To the design team: kick-off for a six-axis arc welding robot arm

Our buyer builds two-table welding cells for makers of farm trailers and steel racking, and orders on a yearly framework contract. A worker loads one table while the robot welds at the other. He wants 1,500 robots a year, each complete with wire feed, torch and its own stand. His fitters bolt them down, and his customers' electricians repair them.

**Work**
- Payload 6 kg at the tool flange, with its centre of mass up to 80 mm ahead of the flange and 100 mm to the side.
- Reach 1,402 mm from the vertical axis to the wrist centre.
- The tables stand 800 mm high, on opposite sides. The base must turn at least 300°, and swing 180° in 1.5 s with the arm stretched and loaded.
- Return to a taught point within ±0.1 mm.
- CO2/MAG welding at up to 350 A, 180 A mean over a cycle, with 1.2 mm wire at 15 m/min or more.
- Wire comes on spools 270 mm across and 103 mm wide, with a 52 mm bore and up to 15 kg. They are changed without tools.

**Fixed interfaces**
- Tool flange to ISO 9409-1-40-4-M6.
- Four M20 floor anchors on a 400 mm square; footing no larger than 550 mm square.
- The cell's cabinet supplies three-phase 200 V for axis motors of 2,700 W in total. Its cables end in two 42-way heavy-duty plugs, size 10 B.

**Site and service**
- Indoors at 0 to 45 °C, among spatter and grinding dust.
- The arm without welding gear weighs under 160 kg, and hangs within 5° of level on a two-leg sling.
- No axis may drop when power fails.
- A torch that strikes the work must give way and stop the robot.
- After a motor is changed, the axis zero is restored on site without measuring instruments.

---

**Setting the shoulder by the table**

The torch neck bends 45°, so that the wire's end falls 383 mm ahead of the flange and within 0.5 mm of the last axis. Turning J6 then swings the torch round the weld point almost without moving it. The wire's end is 483 mm from the wrist centre. With the wire upright, the wrist stands 483 × sin 45° = 341 mm above the weld, or 1,141 mm above the floor. A 680 mm pedestal puts the shoulder axis at 1,110 mm, so the arm works nearly level, where its reach is greatest.

The reach is 160 mm of shoulder offset, 580 mm of lower arm and √(650² + 125²) = 662 mm from elbow to wrist: 1,402 mm.

**What may ride on the elbow**

A parallel link would keep the J3 drive at the shoulder. That drive weighs 10 kg, and on the elbow it costs 10 × 9.81 × 0.58 = 57 N m at J2. But a parallelogram locks when its bars fall in line, and I want 180° at the elbow so that the arm folds over its base for lifting. The drive goes on the elbow.

The wire feeder could stand on the turret. The torch cable would then have to span 580 + 650 + 100 mm of arm and the loops at two joints. On the elbow a stock 1.2 m cable is enough, for about 45 N m more at J2. The spool stays on the turret, where it loads neither pitch joint.

**A wrist too short for its motor**

The 6 kg tool sits 180 mm ahead of J5 and 100 mm aside: 58.9 N × 0.206 m = 12.1 N m. A J6 motor in line behind the flange is 82 mm long and would raise this to 58.9 × 0.280 = 16.5 N m, before its own weight, against 18 N m available. So both wrist motors lie in the forearm. One belt drives J5. The other turns a shaft on the J5 axis, and a mitre pair carries the motion to J6. The price is one more mesh in J6.

**Six drives against their loads**

- **J1:** 2.4 N m × 120.3 × 0.8 = 231 N m continuous, 660 N m peak. With about 65 kg m² stretched (an estimate), it accelerates at 10 rad/s² to 210°/s and turns 180° in about 1.2 s.
- **J2:** I estimate 420 to 480 N m for the stretched, loaded arm, the most with the forearm dipped a little. The motor gives 4.8 × 121 × 0.8 = 465 N m continuously and 1,030 N m at peak, so it passes through the worst pose but may not hold it for long. The reducer is rated at 600 N m; the 412 N m size would fall short.
- **J3:** I estimate 110 to 135 N m, with the forearm taken as 10 kg and the wrist as 3 kg; it is highest when the forearm dips and the feeder leans forward with it. The reducer allows 167 N m.
- **J4:** about 13 N m with the wrist bent square. The hollow, sealed unit takes 0.5 N m for itself, which leaves (0.64 × 1.6 − 0.5) × 50 × 0.7 = 18 N m.
- **J5:** about 13 N m with the wrist's own weight, against 0.32 × 80 × 0.7 = 18 N m.
- **J6:** 58.9 × 0.1 = 5.9 N m, against 0.32 × 50 × 0.7 = 11 N m.

The motors total 750 + 1,000 + 550 + 200 + 2 × 100 = 2,700 W. Bearings inside the reducers carry J1 to J4 and J6. At J5 the reducer's bearing carries one side of the wrist and a ball bearing the other.

**Links that bend and twist**

The lower arm stands about 120 mm to one side of the forearm, so weight on the forearm twists it as well as bending it. Its middle is therefore a closed box with 7 mm skins, and the harness lies on top under a flat cover. Six M14 screws join it to J2. At 55 kN each and a friction of 0.15 they hold 2,340 N m, against a peak of 1,030 N m.

At 1,500 a year, patterns and cores pay for themselves. Turret, lower arm, elbow and forearm are cored castings in A356-T6, with machining kept to seats and pads; the wrist body is cast solid and bored out. The round forearm neck and the shallow forearm covers suit a gravity die. The base is grey iron, as its weight hangs on no joint. Flat covers and brackets are laser-cut sheet, which needs no tooling.

The pedestal is welded plate, faced on top after welding. J2's peak alone pulls on two of the anchors with 1,030 / (2 × 0.4) = 1.3 kN each; the arm's inertia at shoulder height adds to this, and must be summed before release.

**Wire, current and gas**

Four geared rolls feed the wire. The pinion turns at 220 rpm, so the rolls run at 220 × 32/44 = 160 rpm and give about 22 m/min. Hinged arms press the upper rolls with 200 to 340 N. To thread wire, the hood folds down, the tension rods swing out and the arms lift, all by hand.

The supply cable has 70 mm² of copper, or 180 / 70 = 2.6 A/mm². The torch cable has 50 mm², or 3.6 A/mm². PTFE sleeves, a moulded bush and a silicone cover insulate the torch neck. Feeder frame, feed motor, gas valve, shock sensor and torch fittings are bought, as are servo motors, reducers, belts and bearings.

**Wires through turning joints**

Through J1 and J4 the wires hang loose in acetal tubes and twist over 263 and 288 mm. That is 170 / 0.263 = 646°/m and 180 / 0.288 = 625°/m. Robot cable is commonly rated to 360°/m at most, so the makers must approve this twist, or the free lengths grow. Past J2 and J3 they run in two conduits side by side, clamped to the castings, so a cover comes off without freeing them.

**Stopping, lifting and finding zero**

Software limits come first, and urethane buffers stop J2 and J3. J1 turns 340°, so its stop has to be narrow: a steel dog meets a 20 mm pin. The drive's 660 / 0.175 = 3.8 kN gives at most 3,800 × 63 / 785 = 305 MPa, under the steel's 345 MPa, and leaves the pin straight. A full-speed overrun bends it, and it is replaced. Whether the pin and its urethane sleeve absorb J1's 65 × 3.67² / 2 = 438 J, and the buffers the energy of J2 and J3, is still to be worked out; if not, they must grow.

The bare arm hangs from two M12 eyes, each good for 240 kg at 45°. In the one folded transport pose its centre of mass lies below the line between them. Reamed holes are to restore each zero with a pin gauge, which isn't modelled yet.

**Building it**

The turret goes onto the base with its J1 reducer, then the cable tube from below, the J1 and J2 motors, the lower arm, and the elbow built aside. Wrist and forearm are joined on the bench, and their root screws are tightened before motors block the driver. Harness, covers and eyes follow. The bare arm is lowered onto its anchored pedestal before feeder, reel and torch go on.

**Check against the brief**

- Payload: to be tested; fully stretched, J2 needs 420 to 480 N m by estimate, and its motor gives 465 N m continuously. If the cycle's mean load proves higher than it can give at 45 °C, J2 needs a larger motor, and the buyer must be asked for more power.
- Reach: met, 1,402 mm.
- Base turn: met, 340°. Swing: about 1.2 s, to be tested.
- Repeatability of ±0.1 mm: to be tested.
- Wire speed: met, about 22 m/min. Heating at 180 A mean and 350 A peak: to be tested.
- Spool: met; one hand knob releases it, and 15 kg puts 147 × 75 / 533 = 21 MPa on its steel bracket.
- Flange (four M6 on 40 mm), anchors (400 mm square), plugs (two, 42-way): met. Footing: met, 480 mm.
- Supply: met, 2,700 W at 200 V.
- Bare mass: 144 kg by estimate against 160 kg, met. Level within 2° by estimate, with the sling's leg at the stud 25 mm longer; to be tested.
- Power failure: met; J2's brake holds 8 × 121 = 968 N m against 480, and every axis has one: J3 to J6 hold 484, 72, 40 and 25 N m against 135, 13, 13 and 6.
- Torch knock, temperature range, spatter and dust: to be tested.
- Zeroing: to be tested; every axis has its reamed holes, but the pins and the gauge are still to be designed.

Besides the wires' twist, the stops' energy and the anchors' load, these weak spots stay open:
- With the torch on the inside of the bend, J5 stops at roughly −55°; J6 must first turn it aside.
- With J4 and J6 both at their ends, the torch cable bends too tightly to dwell there; it needs a longer cable or a joint limit.
- The conduits flex to about 36 to 45 mm radius at the folded ends, tighter than usual, so their life needs a test, and failure means longer loops.
- The hub washers press on the castings with 160 to 170 MPa, about the alloy's yield, so settling must be checked, and the washers widened if preload is lost.
- The arm cannot be hoisted with its welding gear on.

design.py (build123d, millimetres) builds the pieces and their assembly, and ends with product, the parts list, where each made piece names the folder of its shop programs. Its other words: bodies: what moves as one, the first standing still; joins: how the copies of a body hold; joints: a tree, each at 0 in the pose drawn; stops: copies that meet at the end of a range; couples: gears, screws, belts and cables; followers: pushed along until they touch; springs: their two ends; cables: drawn only; order: each copy with the way it comes from, and how far; show: about six seconds of the product at work; stands: false if it is held, hung or bolted down; mounted: what a wall, door or bench holds; yearly: how many are made in a year; spec: the ratings, loads, sizes and flows of such a product; drives: what moves each axis; tools: tool points with their payload; harnesses: wires and cables with their ends, holds and runs, cut to length; tolerances: datums, sizes and fits that matter, by piece. Part 1 of 6:

FILE: design.py
"""Six-axis arc welding robot, 6 kg payload, 1402 mm reach, with feeder, reel stand, torch and pedestal."""

import functools
import math
from collections import Counter, namedtuple

from build123d import *


# ---------------------------------------------------------------- kinds of size
def sin(degrees):
    return math.sin(math.radians(degrees))


def cos(degrees):
    return math.cos(math.radians(degrees))


def tan(degrees):
    return math.tan(math.radians(degrees))


def polar(radius, angle, centre=(0, 0)):
    return centre[0] + radius * cos(angle), centre[1] + radius * sin(angle)


def swung(spots, angle, centre=(0, 0)):
    """Spots turned by an angle and set down at a centre; a corner keeps its radius."""
    return [(centre[0] + u * cos(angle) - v * sin(angle), centre[1] + u * sin(angle) + v * cos(angle), *r) for u, v, *r in spots]


def circle_of(count, diameter, start=0, centre=(0, 0)):
    return [polar(diameter / 2, start + 360 * k / count, centre) for k in range(count)]


def grid(us, vs):
    return [(u, v) for u in us for v in vs]


def on_x(x, spots):
    return [Vector(x, y, z) for y, z in spots]


def on_y(y, spots):
    return [Vector(x, y, z) for x, z in spots]


def on_z(z, spots):
    return [Vector(x, y, z) for x, y in spots]


def point(frame, *xyz):
    return (frame * Location(Vector(*xyz))).position


def heading(frame, *xyz):
    return point(frame, *xyz) - frame.position


def standing(origin, z_dir, x_dir):
    return Location(Plane(origin, x_dir, z_dir))


def stepped(start, *steps, bore=False, lead=0.4):
    """(diameter, z) points of a shaft or bore from (diameter, z where it ends) steps, with a lead-in on each outer corner."""
    way = 1 if bore else -1
    beside = [None, *(d for d, _ in steps), None]
    points, z0 = [], start
    for k, (d, z1) in enumerate(steps):
        before, after = (other is None or (other - d) * way > 2 * lead for other in (beside[k], beside[k + 2]))
        points += [(d + 2 * way * lead, z0), (d, z0 + lead)] if before else [(d, z0)]
        points += [(d, z1 - lead), (d + 2 * way * lead, z1)] if after else [(d, z1)]
        z0 = z1
    return points


X, Y, Z = Vector(1, 0, 0), Vector(0, 1, 0), Vector(0, 0, 1)
HOME = Location()

Thread = namedtuple("Thread", "pitch core clear head key flats hex_high")  # ISO 261, 273, 4762, 4017
METRIC = {3: Thread(0.5, 2.5, 3.4, 5.5, 2.5, 5.5, 2), 4: Thread(0.7, 3.3, 4.5, 7, 3, 7, 2.8), 5: Thread(0.8, 4.2, 5.5, 8.5, 4, 8, 3.5),
          6: Thread(1, 5, 6.6, 10, 5, 10, 4), 8: Thread(1.25, 6.8, 9, 13, 6, 13, 5.3), 10: Thread(1.5, 8.5, 11, 16, 8, 16, 6.4),
          12: Thread(1.75, 10.2, 13.5, 18, 10, 18, 7.5), 14: Thread(2, 12, 15.5, 21, 12, 21, 8.8), 16: Thread(2, 14, 18, 24, 14, 24, 10)}


class Screws(namedtuple("Screws", "points way size length grip through kind lock washer", defaults=(0, 0, "Screw", "thread lock", 0))):
    """Screws that enter their thread at points, heads toward way, clamping a grip with its washer; through: the wall, if the hole passes it."""

    def seen_from(self, frame):
        back = frame.inverse()
        return self._replace(points=[point(back, p) for p in self.points], way=heading(back, self.way))

    @property
    def name(self):
        locked = self.lock and (0 < self.grip < self.size or self.kind in ("Set screw", "Grease plug"))
        return f"{self.kind} M{self.size}x{self.length}" + (f", {self.lock}" if locked else "")

    def spots(self, frame=HOME):
        return [(p.X, p.Y) for p in self.seen_from(frame).points]

    @property
    def thread_depth(self):
        return self.through or math.ceil(self.length - self.grip + 2 * METRIC[self.size].pitch)

    @property
    def drill_depth(self):
        return self.through or self.thread_depth + 2 * METRIC[self.size].pitch


# A round machined recess with its mouth at a point, open toward way; a fit is bored and has a lead-in.
Seat = namedtuple("Seat", "at way d depth fit", defaults=(False,))
# A short slot between two centres. The second dowel of a joint stands in one: it holds the angle and forgives the pitch.
Slot = namedtuple("Slot", "ends way d depth")
SLOT_PLAY = 0.5  # each way


def slotted(hole, toward):
    run = (toward - hole.at).normalized() * SLOT_PLAY
    return Slot((hole.at - run, hole.at + run), hole.way, hole.d, hole.depth)


class Pins(namedtuple("Pins", "points way d length")):
    """Dowels that stand half in each of two pieces, which meet at points; they are pressed into the piece behind way."""

    def holes(self, side=1, at=HOME):
        """The reamed holes in the piece that holds the pins (1), or in its mate (-1)."""
        back = at.inverse()
        return [Seat(point(back, p), heading(back, self.way * side), self.d, self.length / 2 + 0.5) for p in self.points]


class Bend(namedtuple("Bend", "start toward angle radius thickness")):
    """A bend that begins at a point of the flat and carries what lies beyond it, toward that direction (degrees)."""

    @property
    def k(self):
        return 0.38 if self.radius <= self.thickness else 0.43 if self.radius <= 3 * self.thickness else 0.5

    @property
    def allowance(self):
        return math.radians(abs(self.angle)) * (self.radius + self.k * self.thickness)


# ---------------------------------------------------------------- axes and pose
SHOULDER = (160, 430)
LOWER_ARM, ELBOW_RISE, FOREARM, WRIST = 580, 125, 650, 100
POSE = {"J1": 125, "J2": 28, "J3": -56, "J4": -35, "J5": 33, "J6": -12}
# J5 counts from straight. The controller keeps these limits; the stops of J1, J2 and J3 lie 1 to 4 degrees beyond them.
TRAVEL = {"J1": (-170, 170), "J2": (-65, 180), "J3": (-170, 10), "J4": (-180, 180), "J5": (-140, 140), "J6": (-360, 360)}
PLAY, WIDE_PLAY, CLOSE_PLAY = 0.04, 0.1, 0.02  # taken off a spigot, off a large one, and off one that centres a gear
TIGHT = 0.01  # interference on a bearing ring
LEAD_IN = 0.5
DRAFT, TALL_DRAFT = 1.5, 1
COVER = 2  # sheet of the flat covers
PLATE, TAPPED_PLATE = 3, 4  # sheet of brackets, and of those that carry M4 threads
WIDE_BEND = 8  # inner radius in 5 mm of strong sheet
SMALL_DOWEL, LARGE_DOWEL = (4, 12), (10, 24)
NUT_HIGH = 7  # ISO 7040 M6
GREASE_WAY = 5
TIE_MOUNT_HIGH, TIE_MOUNT_FOOT, TIE_SCREW_X = 7, 2, 11


def tie_screw(at, through=0):
    return Screws([point(at, TIE_SCREW_X, 0, 0)], heading(at, Z), 4, 10, TIE_MOUNT_FOOT, through)


def grease_plug(at, way, through=0, size=10):
    return Screws([Vector(at)], Vector(way), size, size, 0, through, "Grease plug", "thread sealant")


def grease_way(plug, depth, d=GREASE_WAY):
    """The drilling that leads on from a plug's hole to its reducer."""
    return Seat(plug.points[0] - plug.way * plug.drill_depth, plug.way, d, depth - plug.drill_depth)


def zero_hole(at, way, d=4, depth=5):
    """A gauge stands in two reamed holes of one link, and its third pin enters the other link only at the axis's zero. At J2 and J3 a pin passes through both links."""
    return Seat(Vector(at), Vector(way), d, depth)


# ---------------------------------------------------------------- pedestal
PEDESTAL_PLATE, PEDESTAL_FOOT, PEDESTAL_TOP = 20, 480, 380
COLUMN, COLUMN_PLATE, WEB_RECESS = 250, 12, 18  # two flanges, whose edges stand out past the two webs between them
WEB_FACE = COLUMN / 2 - WEB_RECESS
GUSSET_OUT, GUSSET_HIGH, GUSSET_THICK, GUSSET_TOE = 105, 150, 12, 8
ANCHOR_SQUARE, ANCHOR_HOLE = 400, 22
JACK_HOLES = Screws(on_z(PEDESTAL_PLATE, grid((-170, 170), (-115, 115))), Z, 16, PEDESTAL_PLATE, 0, PEDESTAL_PLATE)  # for levelling it before it is anchored
KNOCK_OUT = 6.6  # under each dowel
MOUNT_Z, PEDESTAL_FACED = 680, 19  # the top is faced after welding
COLUMN_HIGH = MOUNT_Z - PEDESTAL_PLATE - PEDESTAL_FACED

# Each link has a frame of its own: x along it, y toward the motor side.
TURRET = Pos(0, 0, MOUNT_Z)
BASE = TURRET * Rot(0, 0, -POSE["J1"])
ON_TURRET = Pos(SHOULDER[0], 0, SHOULDER[1]) * Rot(0, -POSE["J2"], 0)
ARM = TURRET * ON_TURRET
ELBOW = ARM * Pos(LOWER_ARM, 0, 0) * Rot(0, -POSE["J3"], 0)
FORE = ELBOW * Pos(0, 0, ELBOW_RISE) * Rot(POSE["J4"], 0, 0)
HAND = FORE * Pos(FOREARM, 0, 0) * Rot(0, POSE["J5"], 0)
TOOL = HAND * Pos(WRIST, 0, 0) * Rot(POSE["J6"], 0, 0)

# ---------------------------------------------------------------- bought drives
# The block that carries a motor's two sockets: out, across and along the motor; a socket is a diameter, or two sides.
Sockets = namedtuple("Sockets", "out wide long pitch sideways power signal deep")
Servo = namedtuple("Servo", "frame stator brake encoder spigot spigot_high circle screw flange shaft shaft_long rotor sockets")
J1_SERVO = Servo(80, 76, 35, 19, 70, 3, 90, 6, 8, 16, 35, 48, Sockets(22, 24, 44, 22, True, 17, 12, 11))
J2_SERVO = Servo(130, 95, 35, 22, 110, 4, 145, 8, 12, 19, 35, 70, Sockets(30, 56, 18, 26, False, 23, 12, 13))
J3_SERVO = J2_SERVO._replace(stator=68, sockets=J2_SERVO.sockets._replace(wide=18, long=56, sideways=True))
WRIST_SERVO = Servo(60, 44, 24, 14, 50, 3, 70, 4, 6, 8, 25, 30, Sockets(12, 30, 14, 14, False, (7.3, 10.3), (7.3, 11.4), 9))
J4_SERVO = WRIST_SERVO._replace(stator=58)
KEYS = {8: (3, 1.2, 1.4), 16: (5, 2, 2.3), 19: (6, 2.5, 2.8)}  # DIN 6885, as servo shafts carry them: width, height over the shaft, depth in the hub
MOTOR_KEY, PULLEY_KEY, MITRE_KEY = (10, 32), (1, 15), (10.5, 18.5)  # from and to, along motor, pulley and gear

# back: the carrier's rear flange, which stands out of the case; ring: the O-ring inside the carrier's screws
Cycloidal = namedtuple("Cycloidal", "carrier body flange flange_from flange_to case_to back long circle motor_face ring")
J1_UNIT = Cycloidal(150, 182, 222, 24, 48, 68, None, 68, 204, 108, 96)  # hollow, 50C size
J2_UNIT = Cycloidal(132, 154, 183, 14, 36, 54, 124, 70, 168, 86, 30)  # 60 size
J3_UNIT = Cycloidal(104, 124, 145, 12, 32, 50, 100, 65, 134, 81, 30)  # 20E size
UNIT_ROOM = 2  # behind and round the back of a reducer
CASE_SETBACK, HUB_LIP = 5, 3
O_CORD, O_GROOVE_DEEP, O_GROOVE_WIDE = 2, 1.5, 2.8
CASE_RING_BACK = 8  # where the O-ring lies
INPUT_SLEEVE, INPUT_TIP, INPUT_GAP, INPUT_WEB, INPUT_WAY = 30, 18, 2, 25, 40
INPUT_SEAL = (30, 47, 7)  # DIN 3760
J1_UNIT_RATIO, ARM_RATIO, J4_UNIT_RATIO, J5_RATIO, J6_RATIO = 32.54, 121, 50, 80, 50

# ---------------------------------------------------------------- base
FOOT, FOOT_HIGH, FOOT_CORNER, BOLT_SQUARE = 350, 26, 25, 300
DRUM, DRUM_TOP, DRUM_BORE = 332, 147, 304
DECK_UNDER, DECK_TOP, DECK_BOSS_UNDER, J1_FACE = 42, 54, 38, 56
BOX_BACK, BOX_FRONT, BOX_HALF, BOX_TOP, BOX_WALL = -295, -168, 100, 130, 10
SPOT_FACE = 2
BATTERY_BOX, BATTERY_TOP = (-290, -85, -196, 85), 160
BOARD_AT, BOARD_SIZE, BOARD_THICK = (-243, -8, 134), (66, 108), 1.6
BOARD_HOLES = grid((-28, 28), (-49, 49))
CELL_ROWS, HOLDER_PEGS, PEG_HOLE = (-34, -15, 4), ((-23.25, 6), (23.25, -6)), 2.6  # AA holders
BATTERY_WAY = (-243, 60)
SOCKET_Y, SOCKET_Z, SOCKET_BACK = 38, 65, 10
SOCKET_FLANGE, SOCKET_BODY, SOCKET_WINDOW, SOCKET_INSERT, SOCKET_HIGH = (43, 93), (43, 73), (36, 66), (34, 64), 29  # heavy-duty housing, size 10 B
BASE_TIE_AT, DRIVER_HOLE = standing((-204, 0, 13), Z, -X), 9
TOOTHED_WASHER = (5.3, 10, 0.6)  # DIN 6798 A, teeth
EARTH_SCREW = Screws([Vector(BOX_FRONT, -62, 50)], -X, 5, 10, TOOTHED_WASHER[2], 0, "Earth stud", "")
BONDING_SCREW = EARTH_SCREW._replace(points=[Vector(-236, BOX_HALF - 32 * tan(DRAFT), 32)], way=Vector(0, cos(DRAFT), sin(DRAFT)), through=12)
WASHER = (17, 30, 3)  # ISO 7089 M16
BASE_BOLTS = Screws(on_z(0, grid(*[(-BOLT_SQUARE / 2, BOLT_SQUARE / 2)] * 2)), Z, 16, 45, FOOT_HIGH - SPOT_FACE + WASHER[2], PEDESTAL_FACED, "Bolt")
BASE_PINS = Pins(on_z(0, [(BOLT_SQUARE / 2, -110), (-BOLT_SQUARE / 2, 110)]), Z, *LARGE_DOWEL)
J1_CARRIER_SCREWS = Screws(on_z(J1_FACE, circle_of(9, 116)), -Z, 10, 35, J1_FACE - DECK_BOSS_UNDER)
J1_TUBE_LONG, J1_TUBE_FLANGE, J1_TUBE_BORE, SEAL_LEAD = 140, 76, 40, (44.5, 5)  # lead-in for the lip, DIN 3760
J1_TUBE = ([*stepped(0, (J1_TUBE_FLANGE, 4), (48, J1_TUBE_LONG))[:-2], (48, J1_TUBE_LONG - SEAL_LEAD[1]), (SEAL_LEAD[0], J1_TUBE_LONG)],
           stepped(0, (J1_TUBE_BORE, J1_TUBE_LONG), bore=True, lead=1))
J1_TUBE_AT = Pos(0, 0, DECK_BOSS_UNDER - 4)
J1_TUBE_CIRCLE, LINER_FLANGE, LINER_PROUD, LINER_BORE, HEAD_WAY = 64, 4.5, 4, 35, 8.5
J1_TUBE_SCREWS = Screws(on_z(DECK_BOSS_UNDER, circle_of(3, J1_TUBE_CIRCLE)), -Z, 4, 12, 4)
# The wires turn in a liner, whose flared mouths stand out of both ends of the steel tube
LINER_TOP = J1_TUBE_LONG + LINER_PROUD
J1_LINER = (stepped(-LINER_FLANGE, (J1_TUBE_FLANGE, 0), (J1_TUBE_BORE - 0.3, LINER_TOP)),
            [*((LINER_BORE + flare, z - LINER_FLANGE) for flare, z in ((13, 0), (6, 1.5), (1.6, 5), (0, 10))), (LINER_BORE, LINER_TOP - 5), (LINER_BORE + 2.5, LINER_TOP)])
J1_LINER_SCREWS = Screws([point(J1_TUBE_AT, *spot) for spot in circle_of(2, J1_TUBE_CIRCLE, 90)], -Z, 4, 8, LINER_FLANGE, J1_TUBE_SCREWS.grip)
PANEL_AT = standing((BOX_BACK, 0, 0), -X, -Y)
PANEL_SCREWS = Screws(on_x(BOX_BACK, grid((-84, 84), (18, SOCKET_Z, 112))), -X, 5, 12, TAPPED_PLATE)
SOCKETS_AT = [standing((BOX_BACK - TAPPED_PLATE, y, SOCKET_Z), -X, -Y) for y in (-SOCKET_Y, SOCKET_Y)]
SOCKET_HOLES = grid((-16, 16), (-41.5, 41.5))
SOCKET_SCREWS = Screws([point(at, *spot) for at in SOCKETS_AT for spot in SOCKET_HOLES], -X, 4, 8, 4, TAPPED_PLATE)
BATTERY_LID_SCREWS = Screws(on_z(BATTERY_TOP, grid((-281, -205), (-77, 77))), Z, 4, 10, COVER)
BOARD_SCREWS = Screws([Vector(BOARD_AT) + Vector(spot) for spot in BOARD_HOLES], Z, 3, 8, BOARD_THICK)
STOP_X, STOP_PIN_D, STOP_PIN_IN, STOP_PIN_OUT, STOP_SLEEVE = -175, 20, 35, 63, (20, 26, 30)
WELL_FLOOR, WELL_BACK, WELL_FRONT, WELL_HALF, WELL_FLANK, WELL_WALL = 84, -189, -159, 16, 35, 8
STOP_AT = Pos(STOP_X, 0, WELL_FLOOR)
STOP_PIN = stepped(-STOP_PIN_IN, (STOP_PIN_D - PLAY, STOP_PIN_OUT), lead=1), []
STOP_SEAT = Seat(STOP_AT.position, Z, STOP_PIN_D, STOP_PIN_IN, True)
J1_ZERO_ANGLE, BASE_ZEROS_Z = 45, (76, 136)
BASE_ZEROS = [zero_hole((*polar(DRUM / 2 - (z - FOOT_HIGH - 4) * tan(DRAFT), J1_ZERO_ANGLE), z), polar(1, J1_ZERO_ANGLE), 6, 7) for z in BASE_ZEROS_Z]

# ---------------------------------------------------------------- turret
SKIRT, SKIRT_UNDER, SKIRT_TOP, TURRET_FLOOR = 360, 150, 170, 162
WALL = 9
TUB_BACK, TUB_FRONT, TUB_RIGHT, TUB_LEFT = -176, 62, -70, 135  # the back at its foot, the others at the rim
TUB_LEAN = 3  # the draft over its height
LID_LOW, LID_HIGH, RAMP_TOP, RAMP_ANGLE = 298, 334, -20, 28
RAMP_FOOT = RAMP_TOP - (LID_HIGH - LID_LOW) / tan(RAMP_ANGLE)
SIDE_FACE = -160
SIDE_BOX = [(TUB_BACK, 172), (142, 172, 8), (142, 264, 8), (72, 297, 10), (-30, 297, 200), (TUB_BACK, 284)]
SIDE_WINDOW = [(-154, 194, 8), (122, 194, 8), (132, 232, 8), (116, 264, 8), (76, 278, 8), (-36, 278, 100), (-154, 266, 8)]
CHEEK, CHEEK_RIGHT, CHEEK_LEFT = 212, -60, 28
HUB_FACE = -66  # both reducers meet the lower arm here
# height, back, front, and where the web turns into the side wall
NECK_ROWS = [(160, 44, 170, 78), (215, 44, 171, 79), (265, 44, 178, 82), (305, 46, 198, 88), (345, 50, 229, 98), (390, 56, 252, 108), (430, 60, 258, 112)]
WEB_SWEEP = [(CHEEK_LEFT - 2, 560), (CHEEK_LEFT - 2, 345, 50), (75, 312, 150), (170, 292), (170, 560)]
J1_AT = Pos(0, 0, J1_FACE)
J2_AT = standing((SHOULDER[0], HUB_FACE, SHOULDER[1]), Y, X)
J1_FLANGE_Z = J1_FACE + J1_UNIT.flange_to
GEAR_MODULE, WHEEL_TEETH, PINION_TEETH, BACKLASH = 1.5, 85, 23, 0.08
GEAR_CENTRES = GEAR_MODULE * (WHEEL_TEETH + PINION_TEETH) / 2
WHEEL_Z, WHEEL_WIDE, PINION_WIDE, PINION_LONG, PINION_SCREW_Z = 128, 15, 17, 28, 22.5
J1_BEARING, J1_BEARING_Z = (60, 78, 10), 147  # 6812
J1_SEAL, J1_SEAL_Z = (48, 62, 8), 158  # DIN 3760
WHEEL_SPIGOT = 60
WHEEL_STEPS = ((WHEEL_SPIGOT - PLAY, 0), (GEAR_MODULE * (WHEEL_TEETH + 2), WHEEL_WIDE), (64, J1_BEARING_Z - WHEEL_Z), (J1_BEARING[0] + TIGHT, 28))
WHEEL = stepped(-4, *WHEEL_STEPS), stepped(-4, (51, 28), bore=True)
PINION = stepped(0, (GEAR_MODULE * (PINION_TEETH + 2), PINION_WIDE), (30, PINION_LONG)), stepped(0, (J1_SERVO.shaft, PINION_LONG), bore=True)
WHEEL_AT = Pos(0, 0, WHEEL_Z)
J1_MOTOR_AT = standing((-GEAR_CENTRES, 0, J1_FACE + J1_UNIT.motor_face), -Z, X)
PINION_AT = Pos(-GEAR_CENTRES, 0, WHEEL_Z - 1)
J2_MOTOR_AT = standing(point(J2_AT, 0, 0, J2_UNIT.motor_face), -Y, -Z)
J1_CASE_SCREWS = Screws(on_z(J1_FLANGE_Z, circle_of(8, J1_UNIT.circle, 22.5)), -Z, 10, 40, 24)
WHEEL_SCREWS = Screws(on_z(WHEEL_Z, circle_of(6, 78)), Z, 5, 20, 10)
PINION_SCREW = Screws([point(PINION_AT, 15, 0, PINION_SCREW_Z)], X, 4, 5, 0, 6, "Set screw")
J2_CASE_SCREWS = Screws(on_y(HUB_FACE + J2_UNIT.flange_to, circle_of(16, J2_UNIT.circle, 11.25, SHOULDER)), -Y, 8, 35, 22, 0, "Painted screw")
# The bare arm is hoisted by two eye bolts, and only in its transport pose: J1 0, J2 180, J3 -170, J4 90, J5 0, J6 0. So folded, it has its centre
# of mass under the line between the eyes, and hangs level on a 1.5 m two-leg sling whose leg at the lifting stud is 25 mm longer.
EYE_THREAD, EYE_SHANK, EYE_COLLAR, EYE_RING, EYE_BORE, EYE_HIGH = 12, 20.5, 30, 54, 30, 53  # DIN 580
EYE_SPOT, EYE_TURN, EYE_BOSS, EYE_BOSS_HIGH = (-94, 92), 120, EYE_COLLAR + 2, 10
EYE_LUG, EYE_LUG_ANGLE, EYE_LUG_UNDER = (70, EYE_BOSS + 2), 125, 272  # carries the boss from the corner of the tub
LID_HIGH_SCREWS = Screws(on_z(LID_HIGH, [(30, -60), (30, 125)]), Z, 5, 12, COVER)
LID_LOW_SCREWS = Screws(on_z(LID_LOW, [(-166, -52), (-164, 38)]), Z, 5, 12, COVER)
LID_EYE = Screws(on_z(LID_LOW + EYE_BOSS_HIGH, [EYE_SPOT]), Z, EYE_THREAD, EYE_SHANK)
SIDE_COVER_AT = standing((0, SIDE_FACE, 0), -Y, X)
SIDE_COVER_SCREWS = Screws(on_y(SIDE_FACE, [(-164, 272), (-164, 183), (-27, 288), (66, 288), (133, 257), (130, 183), (0, 183)]), -Y, 6, 12, COVER)
STUD_SPOT, STUD_D, STUD_OUT, STUD_EYE_OUT, STUD_FLAT, STUD_FLAT_FROM = (0, 284), 34, 53, 36, 8, 12
STUD_SPIGOT, STUD_SPIGOT_LONG, STUD_PIN, STUD_PIN_IN = 16, 26, (5, 24), 18  # pressed in, and clocked by a cross pin
STUD = stepped(-STUD_SPIGOT_LONG, (STUD_SPIGOT + 3 * TIGHT, 0), (STUD_D, STUD_OUT), lead=1), []
STUD_AT = standing((STUD_SPOT[0], SIDE_FACE, STUD_SPOT[1]), -Y, X)
STUD_SEAT = Seat(STUD_AT.position, -Y, STUD_SPIGOT, STUD_SPIGOT_LONG + 1, True)
STUD_PIN_HOLE = Seat(Vector(STUD_SPOT[0], SIDE_FACE + STUD_PIN_IN, SIDE_BOX[3][1]), Z, STUD_PIN[0], STUD_PIN[1] + 4)
STUD_EYE = Screws([point(STUD_AT, 0, STUD_FLAT, STUD_EYE_OUT)], Z, EYE_THREAD, EYE_SHANK, 0, STUD_FLAT + STUD_D / 2)
BACK_COVER, BACK_COVER_AT = (56, 180, 146, 278), standing((TUB_BACK, 0, 0), -X, -Y)
BACK_COVER_SCREWS = Screws(on_x(TUB_BACK, grid((-136, -64), (188, 270))), -X, 5, 12, COVER)
GAUGE_HOLES = Screws(on_x(200, grid((-34, 2), [278])), X, 6, 8)
# The dog lies flush in a notch of the skirt, whose ends take the blow. Its nose passes outside the base's drum, its screws inside
DOG_AT, DOG_FROM, DOG_TO, DOG_HALF, DOG_THICK = Pos(0, 0, SKIRT_UNDER), 128, 179, 39, 8
DOG_NOSE_FROM, DOG_NOSE_HALF, DOG_NOSE = 167, 11.5, 16
NECK_FLOOR = SKIRT_TOP + 4
DOG_SCREWS = Screws([point(DOG_AT, *polar(141, angle), DOG_THICK) for angle in (-12, -4, 4, 12)], -Z, 6, 20, DOG_THICK, NECK_FLOOR - SKIRT_UNDER - DOG_THICK)
RIM_HOLES = [Screws(on_y(CHEEK_RIGHT + 8, [polar(CHEEK / 2, angle, SHOULDER)]), Vector(cos(angle), 0, sin(angle)), 5, 6) for angle in (0, 30)]
J2_LUG_ANGLE, J2_LUG_THICK, J2_ZERO, J2_ZERO_SPOTS = 106, 31, 90, [(110, -9), (110, 9)]
TURRET_ZEROS = [zero_hole((*polar(SKIRT / 2, J1_ZERO_ANGLE), SKIRT_UNDER + 8), polar(1, J1_ZERO_ANGLE), 6, 7),
                *(zero_hole(p, -Y, 6, J2_LUG_THICK) for p in on_y(CHEEK_RIGHT + 1, swung(J2_ZERO_SPOTS, J2_LUG_ANGLE, SHOULDER)))]
BUFFER_D, BUFFER_HIGH, BUFFER_STUD = 35, 25, 10
BUFFER_BOSS = 39
TURRET_BUFFERS = [Screws([Vector(173, -103, 235)], X, 8, BUFFER_STUD, 0), Screws([Vector(-152, -112, 290)], Z, 8, BUFFER_STUD, 0)]
GROMMET_HOLE, GROMMET_SLOT, GROMMET_LONG = 20, (11.5, 5.4), 9
J2_GROMMET = (TUB_FRONT + 0.4, 108, 320)
TURRET_TIE_AT = standing((0, 13, STUD_SPOT[1] + TIE_SCREW_X), -Y, -Z)  # high on the axis, so that the harness twists over the whole height
TIE_DRIVER_WAY = Seat(STUD_AT.position, -Y, 10, TUB_RIGHT + 2 * WALL - SIDE_FACE)  # to the tie's screw, through the seat of the lifting stud

# Grease goes in on a reducer's motor side and comes out through its carrier
J1_OUTLET_ANGLE, J1_SUMP, J1_SUMP_DEEP, J1_DRAIN = 260, 90, 2, 40
J1_INLET = grease_plug((0, 58, TURRET_FLOOR), Z, TURRET_FLOOR - J1_BEARING_Z)
J1_OUTLET = grease_plug((*polar(DRUM / 2, J1_OUTLET_ANGLE), (DECK_UNDER + DECK_TOP) / 2), polar(1, J1_OUTLET_ANGLE))
J2_INLET = grease_plug(point(J2_AT, 0.5 - CHEEK / 2, 0, J2_UNIT.long - 6), -X)

# Harness clamps: split blocks that are screwed down on seats in the castings, and squeeze the conduits when their halves meet.
# The covers go on afterwards, with a pair of screws into each cap.
CONDUIT, CLAMP_WINDOW, CLAMP_HIGH, CLAMP_THICK, CLAMP_EDGE, CLAMP_BOLT_OUT, CLAMP_HEAD = 18, 16, 30, 15, 14, 8, 4.5
CLAMP_SEAT = 14
WIDE_CLAMP, NARROW_CLAMP = 60, 42
WIDE_SKEW, ROOT_SKEW = -10, 20  # slanted bores lead the shoulder loop round the front of the hub


def clamp_at(x, y, z, angle):
    """A clamp behind a cover at y; the harness passes it at that angle from x."""
    way = Vector(cos(angle), 0, sin(angle))
    return standing((x, y + CLAMP_HIGH / 2, z), way, Y.cross(way))


def clamp_screws(span, *places):
    """Through a cover into the caps."""
    return Screws([point(at, x, -CLAMP_HIGH / 2, 0) for at in places for x in (-span / 2, span / 2)], -Y, 4, 10, COVER)


def clamp_bolts(span, *places):
    """Through cap and body into the casting."""
    return Screws([point(at, way * (span / 2 + CLAMP_BOLT_OUT), CLAMP_HIGH / 2, 0) for at in places for way in (-1, 1)], -Y, 4, 35, CLAMP_HIGH - CLAMP_HEAD)


TURRET_CLAMP_AT = clamp_at(90, SIDE_FACE, 253, 65)
TURRET_CLAMP_BOLTS = clamp_bolts(WIDE_CLAMP, TURRET_CLAMP_AT)

# ---------------------------------------------------------------- lower arm
ARM_OUTER, ARM_INNER, ARM_PARTING, ARM_FLOOR, ARM_RIM = -158, -82, -92, -106, -116
ARM_BACK, ARM_FRONT, ROOT_RADIUS, TIP_RADIUS = 105, -30, 79, 58
ARM_BACK_KNEES, ARM_FRONT_KNEES = (125, 445), (170, 440)
ARM_WALL, ARM_EDGE = 15, 9
RAMP_SKEW, ROOT_RAMP, TIP_RAMP, RAMP_RUN = 14, 126, 456, 92
ARM_MIDDLE = 41
# Under the cover the arm is a closed box, whose core stands on two prints in its deck; the harness lies on the deck
ARM_DECK, ARM_SKIN, CORE_HOLE, CORE_HOLES = -126, 7, 40, [(228, ARM_MIDDLE), (352, ARM_MIDDLE)]
HUB_GRIP = 24
J2_WASHER, J3_WASHER = (15, 26, 3), (10.5, 18, 1.6)  # hardened: 55 and 27 kN of preload put 160 and 170 MPa on the T6 casting
J2_CARRIER_AT, J3_CARRIER_AT = standing((0, HUB_FACE, 0), Y, X), standing((LOWER_ARM, HUB_FACE, 0), Y, X)
J2_CARRIER_SCREWS = Screws(on_y(HUB_FACE, swung([(-43, 0), (43, 0), *grid((-40, 40), (-29, 29))], RAMP_SKEW)), -Y, 14, 45, HUB_GRIP, washer=J2_WASHER[2])
J3_CARRIER_SCREWS = Screws(on_y(HUB_FACE, swung([(0, -32), (0, 32), *grid((-20, 20), (-30, 30))], -RAMP_SKEW, (LOWER_ARM, 0))), -Y, 10, 40, HUB_GRIP,
                           washer=J3_WASHER[2])
J2_PIN, J3_PIN = (Pins(on_y(HUB_FACE, [spot]), -Y, *LARGE_DOWEL) for spot in (polar(50, 90 + RAMP_SKEW), polar(38, 180 - RAMP_SKEW, (LOWER_ARM, 0))))
J2_OUTLET, J2_SUMP, J2_SUMP_DEEP = grease_plug((-10, ARM_FLOOR, -46), -Y), 26, 8
J3_OUTLET = grease_plug((LOWER_ARM, ARM_FLOOR, 0), -Y)
ARM_COVER_AT = standing((0, ARM_OUTER, 0), -Y, X)
ARM_COVER = [(118, 96, 5), (146, -19, 5), (436, -19, 5), (464, 94, 5), (420, 96)]
ARM_COVER_SCREWS = Screws(on_y(ARM_OUTER, [(130, 88), (152, -4), (342, 87), (342, -4), (452, 86), (430, -4)]), -Y, 6, 12, COVER)
ARM_CLAMPS_AT = [clamp_at(x, ARM_OUTER, ARM_MIDDLE, 0) for x in (170, 398)]
ARM_CLAMP_BOLTS = clamp_bolts(NARROW_CLAMP, *ARM_CLAMPS_AT)
ARM_EARTH_SCREW = EARTH_SCREW._replace(points=[Vector(280, ARM_OUTER + CLAMP_HIGH, 6)], way=-Y)
J3_ZERO, J3_ZERO_RADIUS, ARM_ZERO_BOSS = -90, 91, 8
ARM_ZEROS = [zero_hole(p, Y, 6, 10) for p in (*on_y(ARM_INNER, swung(J2_ZERO_SPOTS, J2_LUG_ANGLE - J2_ZERO)), (LOWER_ARM - J3_ZERO_RADIUS, ARM_INNER + ARM_ZERO_BOSS, 0))]
ARM_PAD, ARM_PAD_HIGH = (406, 30, 478, 70), 6  # on the inner face, which is tapped for cable brackets
ARM_MOUNTS = [Screws(on_y(ARM_INNER, [(203, 4), (189, 56), (369, 10)]), Y, 6, 6, 0, ARM_SKIN), Screws([Vector(420, ARM_INNER + ARM_PAD_HIGH, 56)], Y, 6, 6)]
ARM_BUFFERS = [Screws([Vector(478, ARM_PARTING, -47)], -Z, 8, BUFFER_STUD, 0), Screws([Vector(518, ARM_PARTING, 97)], Z, 8, BUFFER_STUD, 0)]

# ---------------------------------------------------------------- elbow
ELBOW_BACK, ELBOW_FRONT, ELBOW_SIDE, ELBOW_PAD, ELBOW_WALL = -56, 175, -146, 196, 8
BARREL, ELBOW_RING = 136, 166
J4_LINE = (0, ELBOW_RISE)
ELBOW_BOX = [(-55, 191, 6), (-55, 128, 12), (62, 61, 30), (160, 61, 12), (160, 191, 12)]  # at the parting
ELBOW_ROOM = [(-46, 182, 5), (-46, 148, 5), (-8, 142, 10), (4, 105, 10), (64, 71, 22), (150, 71, 5), (150, 182, 5)]
STOP_NOTCH = [(-70, 141), (-17, 132, 6), (-4, 92), (-70, 92)]
# height, back, front, motor side
ELBOW_WEB_ROWS = [(5, -78, 79, 2), (35, -66, 85, 6), (60, -53, 104, 24), (85, -52, 138, 48), (112, -52, 156, 62)]
J3_AT = standing((0, HUB_FACE, 0), Y, X)
J3_MOTOR_AT = standing(point(J3_AT, 0, 0, J3_UNIT.motor_face), -Y, -X)
J3_CASE_SCREWS = Screws(on_y(HUB_FACE + J3_UNIT.flange_to, circle_of(16, J3_UNIT.circle, 11.25)), -Y, 6, 30, 20, 0, "Painted screw")
ELBOW_COVER_AT = standing((0, ELBOW_SIDE, 0), -Y, X)
ELBOW_COVER_SCREWS = Screws(on_y(ELBOW_SIDE, [(-44, 178), (-44, 146), (147, 178), (147, 74)]), -Y, 6, 12, COVER)
ELBOW_CLAMP_AT = clamp_at(44, ELBOW_SIDE, 99, 65)
ELBOW_CLAMP_BOLTS = clamp_bolts(WIDE_CLAMP, ELBOW_CLAMP_AT)
J3_LUG_THICK, J4_ZERO_PAD = 18, 3
J4_GAUGE_AT = Vector(ELBOW_FRONT - 8, 0, ELBOW_RISE - BARREL / 2 - J4_ZERO_PAD)
ELBOW_ZEROS = [zero_hole(on_y(CHEEK_RIGHT + 1, [polar(J3_ZERO_RADIUS, 180 - J3_ZERO)])[0], -Y, 6, J3_LUG_THICK),
               *(zero_hole(J4_GAUGE_AT + Y * y, -Z) for y in (-7, 7))]
HOOD, HOOD_OUT = [(-48, 60, 4), (62, 60), (62, 22), (79, 22, 4), (82, 104, 4), (-48, 104, 4)], 60  # over the J3 motor, with a rib down its front
BARREL_PAD, BARREL_PAD_Y, BOX_PAD, BOX_PAD_Y = (108, 100, 156, 150), 74, (150, 131, 171, 147), -77
BARREL_MOUNTS = Screws(on_y(BARREL_PAD_Y, grid([132], (ELBOW_RISE - 14, ELBOW_RISE + 14))), Y, 6, 6)
MOTOR_BOSS, MOTOR_BOSS_TAIL = (28, 24), 8  # under the corners of the J3 motor
POINTER_ANGLE, POINTER_LONG, POINTER_WIDE, POINTER_TIP, POINTER_SHEET = -23, 24, 11, 6, 1.5
POINTER_AT = standing(on_y(CHEEK_RIGHT + 7, [polar(ELBOW_RING / 2 - 2.5, POINTER_ANGLE)])[0], (cos(POINTER_ANGLE), 0, sin(POINTER_ANGLE)), -Y)
POINTER_SCREWS = Screws([point(POINTER_AT, 0, y) for y in (-6, 6)], heading(POINTER_AT, Z), 4, 8, POINTER_SHEET, 8)
ELBOW_LID_AT, ELBOW_LID, ELBOW_WINDOW = standing((ELBOW_BACK, *J4_LINE), -X, -Y), 126, 94
ELBOW_LID_FACE = Seat(ELBOW_LID_AT.position - X * 3, -X, ELBOW_LID + 3, 3)
ELBOW_LID_SCREWS = Screws(on_x(ELBOW_BACK, circle_of(4, 112, 45, J4_LINE)), -X, 4, 8, COVER)
ELBOW_TIE_AT = standing((8, 11, ELBOW_RISE), -Y, X)
J3_INLET = grease_plug((0, HUB_FACE + J3_UNIT.long - 6, -ELBOW_RING / 2), -Z)
J3_GROMMET, FEEDER_GROMMET = (-22, 72, ELBOW_RISE), (122, -22, ELBOW_PAD)

# hollow strain wave unit, size 25
J4_FACE, J4_HOUSING, J4_HOUSING_LONG, J4_OUTPUT, J4_LONG, J4_SHAFT, J4_BORE, J4_SHAFT_BACK = 171, 110, 26, 86, 46, 36, 29, 41
J4_AT = standing((J4_FACE, *J4_LINE), X, Z)
J4_HOUSING_SCREWS = Screws(on_x(J4_FACE, circle_of(12, 101, 15, J4_LINE)), X, 4, 35, J4_HOUSING_LONG)

# HTD 5M belts, 9 wide
BELT_PITCH, BELT_WIDE, BELT_BACK, PITCH_LINE, GROOVE_WIDE, GROOVE_DEEP = 5, 9, 1.5, 0.57, 3.2, 2.2
SMALL_TEETH, LARGE_TEETH = 20, 32
J4_BELT, J5_BELT, J6_BELT = 270, 650, 470


def pulley_d(teeth):
    return teeth * BELT_PITCH / math.pi - 2 * PITCH_LINE


def belt_centres(length, teeth):
    free = length - BELT_PITCH * (teeth + SMALL_TEETH) / 2
    return (free + math.sqrt(free**2 - 2 * (pulley_d(teeth) - pulley_d(SMALL_TEETH)) ** 2)) / 4


PULLEY_OUT, PULLEY_HUB, PULLEY_HUB_LONG, PULLEY_RIM, TEETH_FROM, TEETH_TO, PULLEY_SCREW_Z = 7, 20, 6.5, 35, 8, 18, 3.25
PULLEY_NOSE, PULLEY_FLANGE, STAKED_HEAD, PULLEY_LONG = 14, 1.5, 15.5, 20  # the nose is staked over the flange
PULLEY_STEPS = stepped(0, (PULLEY_HUB, PULLEY_HUB_LONG), (PULLEY_RIM, TEETH_FROM), (pulley_d(SMALL_TEETH), TEETH_TO), lead=0.3) + [(PULLEY_NOSE, TEETH_TO)]
PULLEY = ([*PULLEY_STEPS, (PULLEY_NOSE, TEETH_TO + PULLEY_FLANGE), (STAKED_HEAD, TEETH_TO + PULLEY_FLANGE), (STAKED_HEAD, PULLEY_LONG)],
          stepped(0, (WRIST_SERVO.shaft, PULLEY_LONG), bore=True))
# Only the motors' pulleys have two flanges: each belt slides onto its driven pulley from the open end.
DRIVEN_PULLEY = stepped(0, (PULLEY_HUB, PULLEY_HUB_LONG), (PULLEY_RIM, TEETH_FROM), (pulley_d(SMALL_TEETH), PULLEY_LONG), lead=0.3), PULLEY[1]
J4_PULLEY_WIDE, J4_PULLEY_HUB, J4_PULLEY_SCREW_Z, J4_FLAT = 12, 45, 16, 17
J4_PULLEY = stepped(0, (pulley_d(LARGE_TEETH), J4_PULLEY_WIDE), (J4_PULLEY_HUB, 20)), stepped(0, (J4_SHAFT, 20), bore=True)
MOTOR_PLATE, PLATE_SLOTS, SLOT_TRAVEL = (92, 66), grid((-39, 39), (-27, 27)), 3
J4_MOTOR_AT = standing((118, -belt_centres(J4_BELT, LARGE_TEETH), ELBOW_RISE), X, Y)
J4_PULLEY_AT = standing((132, *J4_LINE), X, Z)
J4_PULLEY_SCREW = Screws([point(J4_PULLEY_AT, J4_PULLEY_HUB / 2, 0, J4_PULLEY_SCREW_Z)], Z, 4, 5, -0.5, 5, "Set screw")
J4_LEDGE, J4_BRACKET_HALF, J4_BRACKET_FOOT = -122, 34, 18
J4_BRACKET_AT = J4_MOTOR_AT * Pos(0, 0, TAPPED_PLATE)
J4_BRACKET_BEND = Bend((J4_LEDGE - J4_MOTOR_AT.position.Y + TAPPED_PLATE, 0), 180, 90, TAPPED_PLATE, TAPPED_PLATE)
J4_BRACKET_SCREWS = Screws(on_y(J4_LEDGE, grid([141], (ELBOW_RISE - 26, ELBOW_RISE + 26))), -Y, 5, 12, TAPPED_PLATE)

# ---------------------------------------------------------------- forearm
NECK_D, NECK_FROM, NECK_WEB, NECK_TO, NECK_BORE = 132, 176, 10, 283, 96
J4_OUT_FACE = J4_FACE + J4_LONG
ALONG_X = standing((0, 0, 0), X, Y)
NECK = (stepped(NECK_FROM, (BARREL, NECK_FROM + 8), (NECK_D, NECK_TO), lead=1),
        stepped(NECK_FROM, (116, J4_OUT_FACE - 4), (J4_OUTPUT, J4_OUT_FACE), (26, J4_OUT_FACE + NECK_WEB), (NECK_BORE, NECK_TO), bore=True))
J4_OUTPUT_SCREWS = Screws(on_x(J4_OUT_FACE, circle_of(10, 72)), X, 5, 20, NECK_WEB)
J4_TUBE = stepped(0, (46, 3), (26 - PLAY, 116)), stepped(0, (16, 116), bore=True, lead=1.5)
J4_TUBE_AT = standing((J4_OUT_FACE + NECK_WEB + 3, 0, 0), -X, Y)
J4_TUBE_SCREWS = Screws(on_x(J4_OUT_FACE + NECK_WEB, circle_of(3, 37)), X, 3, 10, 3, NECK_WEB)
ROOT_FLANGE, ROOT_SPIGOT, ROOT_HOLE, ROOT_WALL = 14, 4, 40, 10
ROOT_GROMMET = (NECK_TO - ROOT_SPIGOT + ROOT_WALL, 0, 0)
FORE_HALF, FORE_RADIUS, FORK_HALF, FORK_RELIEF = 47, 45, 32, 41
ROOT_CIRCLE, ROOT_WASHER = 118, (5.3, 10, 1)  # ISO 7089 M5
ROOT_SCREWS = Screws(on_x(NECK_TO, circle_of(8, ROOT_CIRCLE, 22.5)), X, 5, 20, 10, washer=ROOT_WASHER[2])
ROOT_NOTCH, ROOT_NOTCH_FLOOR = (11, 17, 3.2), 48.5  # the screws' seats are milled from the four sides, as no spot facer reaches along the arm
ROOT_PIN = Pins(on_x(NECK_TO, [(0, -57)]), X, *SMALL_DOWEL)

NECK_SIDE_HOLE = Screws([Vector(236, NECK_D / 2, 0)], Y, 6, 8)
NECK_ZERO = zero_hole((0, -BARREL / 2, NECK_FROM + 4), -Y)  # in the turned rim, without a lug
FOREARM_ZERO = zero_hole((FOREARM, -40, FORE_RADIUS + 0.5), Z)
J5_MOTOR_X, J6_MOTOR_X = (FOREARM - belt_centres(length, SMALL_TEETH) for length in (J5_BELT, J6_BELT))
PLATE_SEAT, MOTOR_BAY, CABLE_BAY, PLUG_BAY = 38, 68, (312, -22, 440, 22), (312, -28, 331, 28)
J5_MOTOR_AT, J6_MOTOR_AT = standing((J5_MOTOR_X, -PLATE_SEAT, 0), -Y, -X), standing((J6_MOTOR_X, PLATE_SEAT, 0), Y, -X)
SCOOP_FROM, SCOOP_ANGLE, NOSE_X = 500, 27, 572
NOSE_BAY = [(516, -29, 6), (563, -6, 5), (563, 6, 5), (516, 29, 6)]  # lightens the arm
BLANK_HOLE, BLANK_HEAD, BLANK_LONG = 10, 14, 6  # a plug shuts the core's vent in the lower scoop
BLANK_AT = standing((SCOOP_FROM, 0, -FORE_RADIUS), (sin(SCOOP_ANGLE), 0, -cos(SCOOP_ANGLE)), (cos(SCOOP_ANGLE), 0, sin(SCOOP_ANGLE))) * Pos(50, 0, 0.3)
BLANK_SEAT = Seat(BLANK_AT.position, heading(BLANK_AT, Z), BLANK_HOLE, 10)
FORE_COVER_FROM, FORE_COVER_RIM, FORE_COVER_HIGH, FORE_COVER_WALL = 308, 6, 23, 3.5
FORE_COVERS_AT = [standing((0, way * FORE_HALF, 0), way * Y, X) for way in (-1, 1)]
FORE_COVER_HOLES = [*grid((316, 424, 571), (-39.5, 39.5)), (FOREARM + 41, 0)]
FORE_COVER_SCREWS = [Screws(on_y(way * FORE_HALF, FORE_COVER_HOLES), way * Y, 4, 10, FORE_COVER_RIM - 0.5) for way in (-1, 1)]

# ---------------------------------------------------------------- wrist
HAND_HALF, HAND_D, SNOUT_D, SNOUT_FACE = 31, 88, 79, 78
J5_LINE = (FOREARM, 0)
WAVE_BODY, WAVE_CIRCLE, J5_FLANGE, J5_FLANGE_THICK, CHEEK_SEAT = 62, 68, 74, 5, 39  # strain wave units, size 17
J5_OUTPUT, J5_OUT_FACE, GEAR_ROOM, GEAR_ROOM_FLOOR = 44, -23, 38, -14
J5_AT, J5_OUTPUT_AT = standing((FOREARM, -CHEEK_SEAT, 0), -Y, X), standing((0, -CHEEK_SEAT, 0), -Y, X)
CAP_AT = standing((FOREARM, CHEEK_SEAT, 0), Y, X)
J5_HOUSING_SCREWS = Screws(on_y(-CHEEK_SEAT, circle_of(8, WAVE_CIRCLE, 22.5, J5_LINE)), -Y, 3, 10, J5_FLANGE_THICK, CHEEK_SEAT - FORK_HALF)
CAP_SCREWS = Screws(on_y(CHEEK_SEAT, circle_of(4, WAVE_CIRCLE, 45, J5_LINE)), Y, 3, 10, J5_FLANGE_THICK, CHEEK_SEAT - FORK_HALF)
J5_OUTPUT_SCREWS = Screws(on_y(J5_OUT_FACE, circle_of(8, 28, 22.5)), Y, 4, 12, 4.5)
SUPPORT_BEARING, SUPPORT_BEARING_Y, SHAFT_BEARING, SHAFT_BEARINGS_Y = (25, 37, 7), 36, (8, 16, 5), (21, 38)  # 6805 and 688
CAP = stepped(-4, (WAVE_BODY - PLAY, 0), (J5_FLANGE, J5_FLANGE_THICK), (44, 6)), stepped(-4, (SUPPORT_BEARING[1] - 2 * TIGHT, 4.3), (34, 6), bore=True)
ALONG_Y = standing((0, 0, 0), Y, X)
TRUNNION_SEAT, TRUNNION_FLANGE = 27, 54
TRUNNION = (stepped(21, (GEAR_ROOM - PLAY, TRUNNION_SEAT), (TRUNNION_FLANGE, HAND_HALF), (28, SUPPORT_BEARING_Y), (SUPPORT_BEARING[0] + TIGHT, 43)),
            stepped(21, (SHAFT_BEARING[1] - TIGHT, 26), (14, 38), (SHAFT_BEARING[1] - TIGHT, 43), bore=True, lead=0.3))
TRUNNION_SCREWS = Screws(on_y(TRUNNION_SEAT, circle_of(4, 46, 45)), Y, 3, 10, HAND_HALF - TRUNNION_SEAT)
CROSS_SHAFT = stepped(8, (8, 65)), []
SPACER, SPACERS_Y = (8.1, 10.4, 2), (19, 43)
MITRE_MODULE, MITRE_TEETH, MITRE_FACE, MITRE_HUB, MITRE_BACK, MITRE_SCREW_Z = 1, 24, 5.5, 18, 19, 16
MITRES_AT = [ALONG_Y * Rot(0, 0, 180), ALONG_X * Rot(0, 0, 180 / MITRE_TEETH)]
# The mitre gears run in 15 g of grease, between sealed bearings and flanges that are bedded on liquid gasket
WRIST_PLUGS = [grease_plug((0, 5, way * HAND_D / 2), Z * way, size=6) for way in (1, -1)]
WRIST_ZEROS = [*(zero_hole((0, y, HAND_D / 2), Z) for y in (-20, 20)), zero_hole((SNOUT_FACE - 8, 0, SNOUT_D / 2), Z)]
J6_AT = standing((SNOUT_FACE, 0, 0), X, Y)
J6_FLANGE_THICK, J6_BODY_LONG, J6_NOSE, J6_NOSE_LONG, J6_OUTPUT, J6_OUT_FACE = 8, 21, 26, 56, 50, 10
J6_HOUSING_SCREWS = Screws(on_x(SNOUT_FACE, circle_of(12, 70, 15)), X, 3, 12, J6_FLANGE_THICK - 2)

# tool flange, ISO 9409-1-40-4-M6
FLANGE_THICK, FLANGE_SPIGOT, REGISTER, REGISTER_DEEP, FLANGE_CIRCLE, FLANGE_PIN = WRIST - SNOUT_FACE - J6_OUT_FACE, 20, 25, 6, 40, 6
FLANGE = (stepped(-FLANGE_THICK - 3, (FLANGE_SPIGOT - PLAY, -FLANGE_THICK), (J6_OUTPUT, 0)),
          stepped(-FLANGE_THICK - 3, (12, -REGISTER_DEEP), (REGISTER, 0), bore=True))
FLANGE_SCREWS = Screws(on_x(-FLANGE_THICK, circle_of(8, FLANGE_CIRCLE, 22.5)), X, 3, 12, 6)
PIN_SPOT, PIN_LONG = (0, FLANGE_CIRCLE / 2), 12
TOOL_PIN, DRIVE_PIN = (Pins(on_x(x, [(0, way * FLANGE_CIRCLE / 2)]), X * way, FLANGE_PIN, PIN_LONG) for x, way in ((0, 1), (-FLANGE_THICK, -1)))
FLANGE_ZERO = zero_hole((J6_OUTPUT / 2, 0, -FLANGE_THICK / 2), X)  # under the snout's hole with J6 at 90 degrees

# ---------------------------------------------------------------- torch
TORCH_RISE, TORCH_HUB, TORCH_HUB_THICK, HOLDER_UNDER, HOLDER_THICK, HOLDER_WIDE, HOLDER_LONG = 125, 54, 22, 62, 22, 32, 100
TORCH_HUB_SCREWS = Screws(on_x(0, circle_of(4, FLANGE_CIRCLE, 45)), X, 6, 25, 15, FLANGE_THICK)
HOLDER_SCREWS = Screws(on_z(HOLDER_UNDER, grid([TORCH_HUB_THICK / 2], (-8, 8))), Z, 6, 25, 15)
SENSOR_SCREWS = Screws(on_z(HOLDER_UNDER + HOLDER_THICK, grid((48, 76), [0])), -Z, 6, 25, 15)
HOLDER_PINS = Pins(on_z(HOLDER_UNDER, grid((4, TORCH_HUB_THICK - 4), [0])), Z, *SMALL_DOWEL)
SENSOR_PINS = Pins(on_z(HOLDER_UNDER + HOLDER_THICK, [(43, 11), (81, -11)]), -Z, *SMALL_DOWEL)
TORCH_AT = standing((0, 0, TORCH_RISE), X, Y)
SENSOR_FROM, SENSOR_HEAD, CHUCK_FROM, CHUCK_TO, TORCH_BOOT_BACK = 36, 88, 156, 197, -110
SENSOR_BORE, CHUCK_BORE = 40, 19  # the neck's tail swings in the sensor's bore: the chuck gives 5 degrees and more
BUSH_D, BUSH_FROM, BUSH_TO, BUSH_DRAFT = 22, 167, 203, 0.2
# The neck is a plated copper conductor; clear sleeves are shrunk onto it after bending. Each starts at an x and ends at a z of the tip.
Layer = namedtuple("Layer", "d bore start end")
CONDUCTOR, NECK_SLEEVE = Layer(15, 9, 12, 0), Layer(17, 14.92, BUSH_TO, -12)
TORCH_KNEE, TORCH_BEND, TORCH_RADIUS, TORCH_END = 225, 45, 80, 50
TAIL_THREAD, HOLDER_THREAD = 13, (10, 14)  # M15 x 1 for the cable's nut, M10 x 1 for the tip holder
TIP_AT = (Pos(TORCH_KNEE, 0, TORCH_RISE - TORCH_RADIUS) * Rot(0, TORCH_BEND, 0) * Pos(TORCH_END, 0, TORCH_RADIUS)) * ALONG_X
TAIL_SLEEVE_FROM = CONDUCTOR.start + TAIL_THREAD
NUT_FROM, NUT_COLLAR, NUT_FLATS, CABLE_BOOT_D = 3, 20, 22, 27
NUT_COVER_FROM, NUT_COVER_TO, NUT_COVER_D = -6, SENSOR_FROM - 2, 31
RING_OVER, RING_BEYOND = 4, 3  # an insulating ring caps the end of the sleeve
NECK_RING = stepped(-RING_OVER, (20, RING_BEYOND), lead=0.3), stepped(-RING_OVER, (NECK_SLEEVE.d + 0.1, 0), (CONDUCTOR.d + 0.1, RING_BEYOND), bore=True, lead=0.2)
NECK_RING_AT = TIP_AT * Pos(0, 0, NECK_SLEEVE.end)
# The bush is moulded over two flats of the conductor, which can neither turn nor slide in it; its own flat keys it in the chuck
GRIP_FLATS, GRIP_FROM, GRIP_TO, NECK_FLAT, NECK_FLAT_LONG = 12.5, 174, 196, 9.5, 26
CHUCK_D, CHUCK_SLIT, CHUCK_SLIT_FROM = 36, 1.5, 176
NECK_SCREW = Screws([Vector(185, CHUCK_SLIT / 2, TORCH_RISE + 16)], -Y, 5, 20, 10.5, 10.25)
CHUCK_SET_SCREW = Screws([Vector(BUSH_FROM + 4.5, -CHUCK_D / 2, TORCH_RISE)], -Y, 5, 8, NECK_FLAT + 8 - CHUCK_D / 2, CHUCK_D / 2 - NECK_FLAT, "Set screw")
TIP_HOLDER_LONG, NOZZLE_FROM, NOZZLE_SEAM, NOZZLE_TO, NOZZLE_THREAD, STICK_OUT = 40, 15, 32, 78, (18, 8), 15
WIRE, LINER, WIRE_WAY, GAS_WAY = 1.2, 4, 5, 3  # the gas flows round the wire's liner
# The insulator screws onto the tip holder against its collar, and the nozzle onto the insulator's brass shell, where it traps the diffuser
TIP_COLLAR, INSULATOR_THREAD, TIP_NOSE, TIP_BORE, TIP_FLATS, TIP_FLATS_FROM = 3, (12, 13), 10.4, 5.5, 9, 32
GAS_HOLE, GAS_HOLES, GAS_HOLE_Z = 2, 6, 26
DIFFUSER_FROM = NOZZLE_FROM + NOZZLE_THREAD[1]
DIFFUSER_COLLAR, DIFFUSER_HOLES, DIFFUSER_HOLE_Z, DIFFUSER_TO = 28, 8, 30, 38
TIP_HOLDER = (stepped(-11, (HOLDER_THREAD[0], -3), (8.4, 0), (CONDUCTOR.d, TIP_COLLAR), (TIP_NOSE, TIP_COLLAR + 3), INSULATOR_THREAD, (TIP_NOSE, TIP_HOLDER_LONG), lead=0.3),
              [(TIP_BORE, -11), (TIP_BORE, 28), (WIRE_WAY, 28), (WIRE_WAY, 29), (6, 29), (6, TIP_HOLDER_LONG)])
NOZZLE = ([(19.4, NOZZLE_FROM), (20, NOZZLE_FROM + 0.3), (20, NOZZLE_SEAM), (19.4, NOZZLE_SEAM + 0.3), (19.4, 52), (17, NOZZLE_TO)],
          [(NOZZLE_THREAD[0], NOZZLE_FROM), (NOZZLE_THREAD[0], DIFFUSER_FROM + 2), (17, DIFFUSER_FROM + 2), (17, DIFFUSER_COLLAR + 0.2), (16, DIFFUSER_COLLAR + 0.4),
           (16, 62), (14, 62.4), (14, NOZZLE_TO)])

# ---------------------------------------------------------------- wire feeder
FEEDER_TILT = 10
ON_ELBOW = Pos(-8, 0, 233) * Rot(0, -FEEDER_TILT, 0)
FEEDER = ELBOW * ON_ELBOW
WIRE_LINE, FEEDER_BACK, FEEDER_FRONT, FEEDER_HIGH, FEEDER_BASE = (-20, 96), -86, 100, 148, 10
FEED_FACE, FEEDER_SIDE, END_WALL_UNDER = -2, -60, 26
FEED_X, ROLL_D, ROLL_X, KNOB_X = 11, 44, 37, 71  # rolls and knobs lie evenly about FEED_X
SLEEVE_FROM, SLEEVE_TO, INLET_TO = 152, 305, -205
TRAY, TRAY_LIP, TRAY_SHEET = (-120, -78, 150, 99), 15, 5
TRAY_AT = Pos(0, 0, -TRAY_SHEET)
TRAY_BEND = Bend((0, TRAY[3]), 90, -90, WIDE_BEND, TRAY_SHEET)
RISER_FROM, RISER_TO, RISER_FOOT, RISER_HEAD, RISERS_Y = 0, 84, 28, 26, (-66, 26)
RISER_FOOT_SCREWS = Screws(on_z(ELBOW_PAD, grid((16, 68), [y - 16 for y in RISERS_Y])), Z, 8, 16, PLATE, ELBOW_PAD - ELBOW_ROOM[0][1] + 6)
RISER_HEAD_SCREWS = Screws(on_z(-TRAY_SHEET - PLATE, grid((24, 76), [y + 24 for y in RISERS_Y])), Z, 6, 16, TRAY_SHEET + PLATE, NUT_HIGH)
FEED_GEAR, FEED_GEAR_Y, FEED_MOTOR_D = (-18, 66), 18, 78
FEED_GEAR_SCREWS = Screws(on_y(FEED_GEAR_Y, [polar(53, angle, FEED_GEAR) for angle in (170, 230, 325)]), Y, 6, 16, 6)
FEED_MOTOR_AT, FEED_MOTOR_FROM = standing((FEED_GEAR[0], 58, 104), (cos(16), 0, sin(16)), Y), 36
FEED_MOTOR_SCREWS = Screws([point(FEED_MOTOR_AT, *polar(28, angle), FEED_MOTOR_FROM) for angle in (35, 90, 145)], heading(FEED_MOTOR_AT, -Z), 5, 20, 12)
ROLL_SCREWS = Screws(on_y(FEED_FACE, grid((FEED_X - ROLL_X, FEED_X + ROLL_X), [WIRE_LINE[1] - ROLL_D / 2])), -Y, 6, 45, 34)
# Each upper roll rides on a hinged pressure arm. A tension rod swings into the fork of the arm's nose, and its knob sets a spring on it:
# 92 N as drawn, and 153 N with the knob screwed home; the arm makes that 200 and 340 N on the wire.
# The grooves close to 1.06 mm, so the 1.2 mm wire lifts the nose 0.4 mm off its ledge and takes all of the force
PRESSURE_AT, PRESSURE_PIVOT, PRESSURE_THICK, PRESSURE_LIFT, ROLL_GROOVE = standing((FEED_X, FEED_FACE, 0), -Y, X), (9, 106), 11.8, 15, 0.55
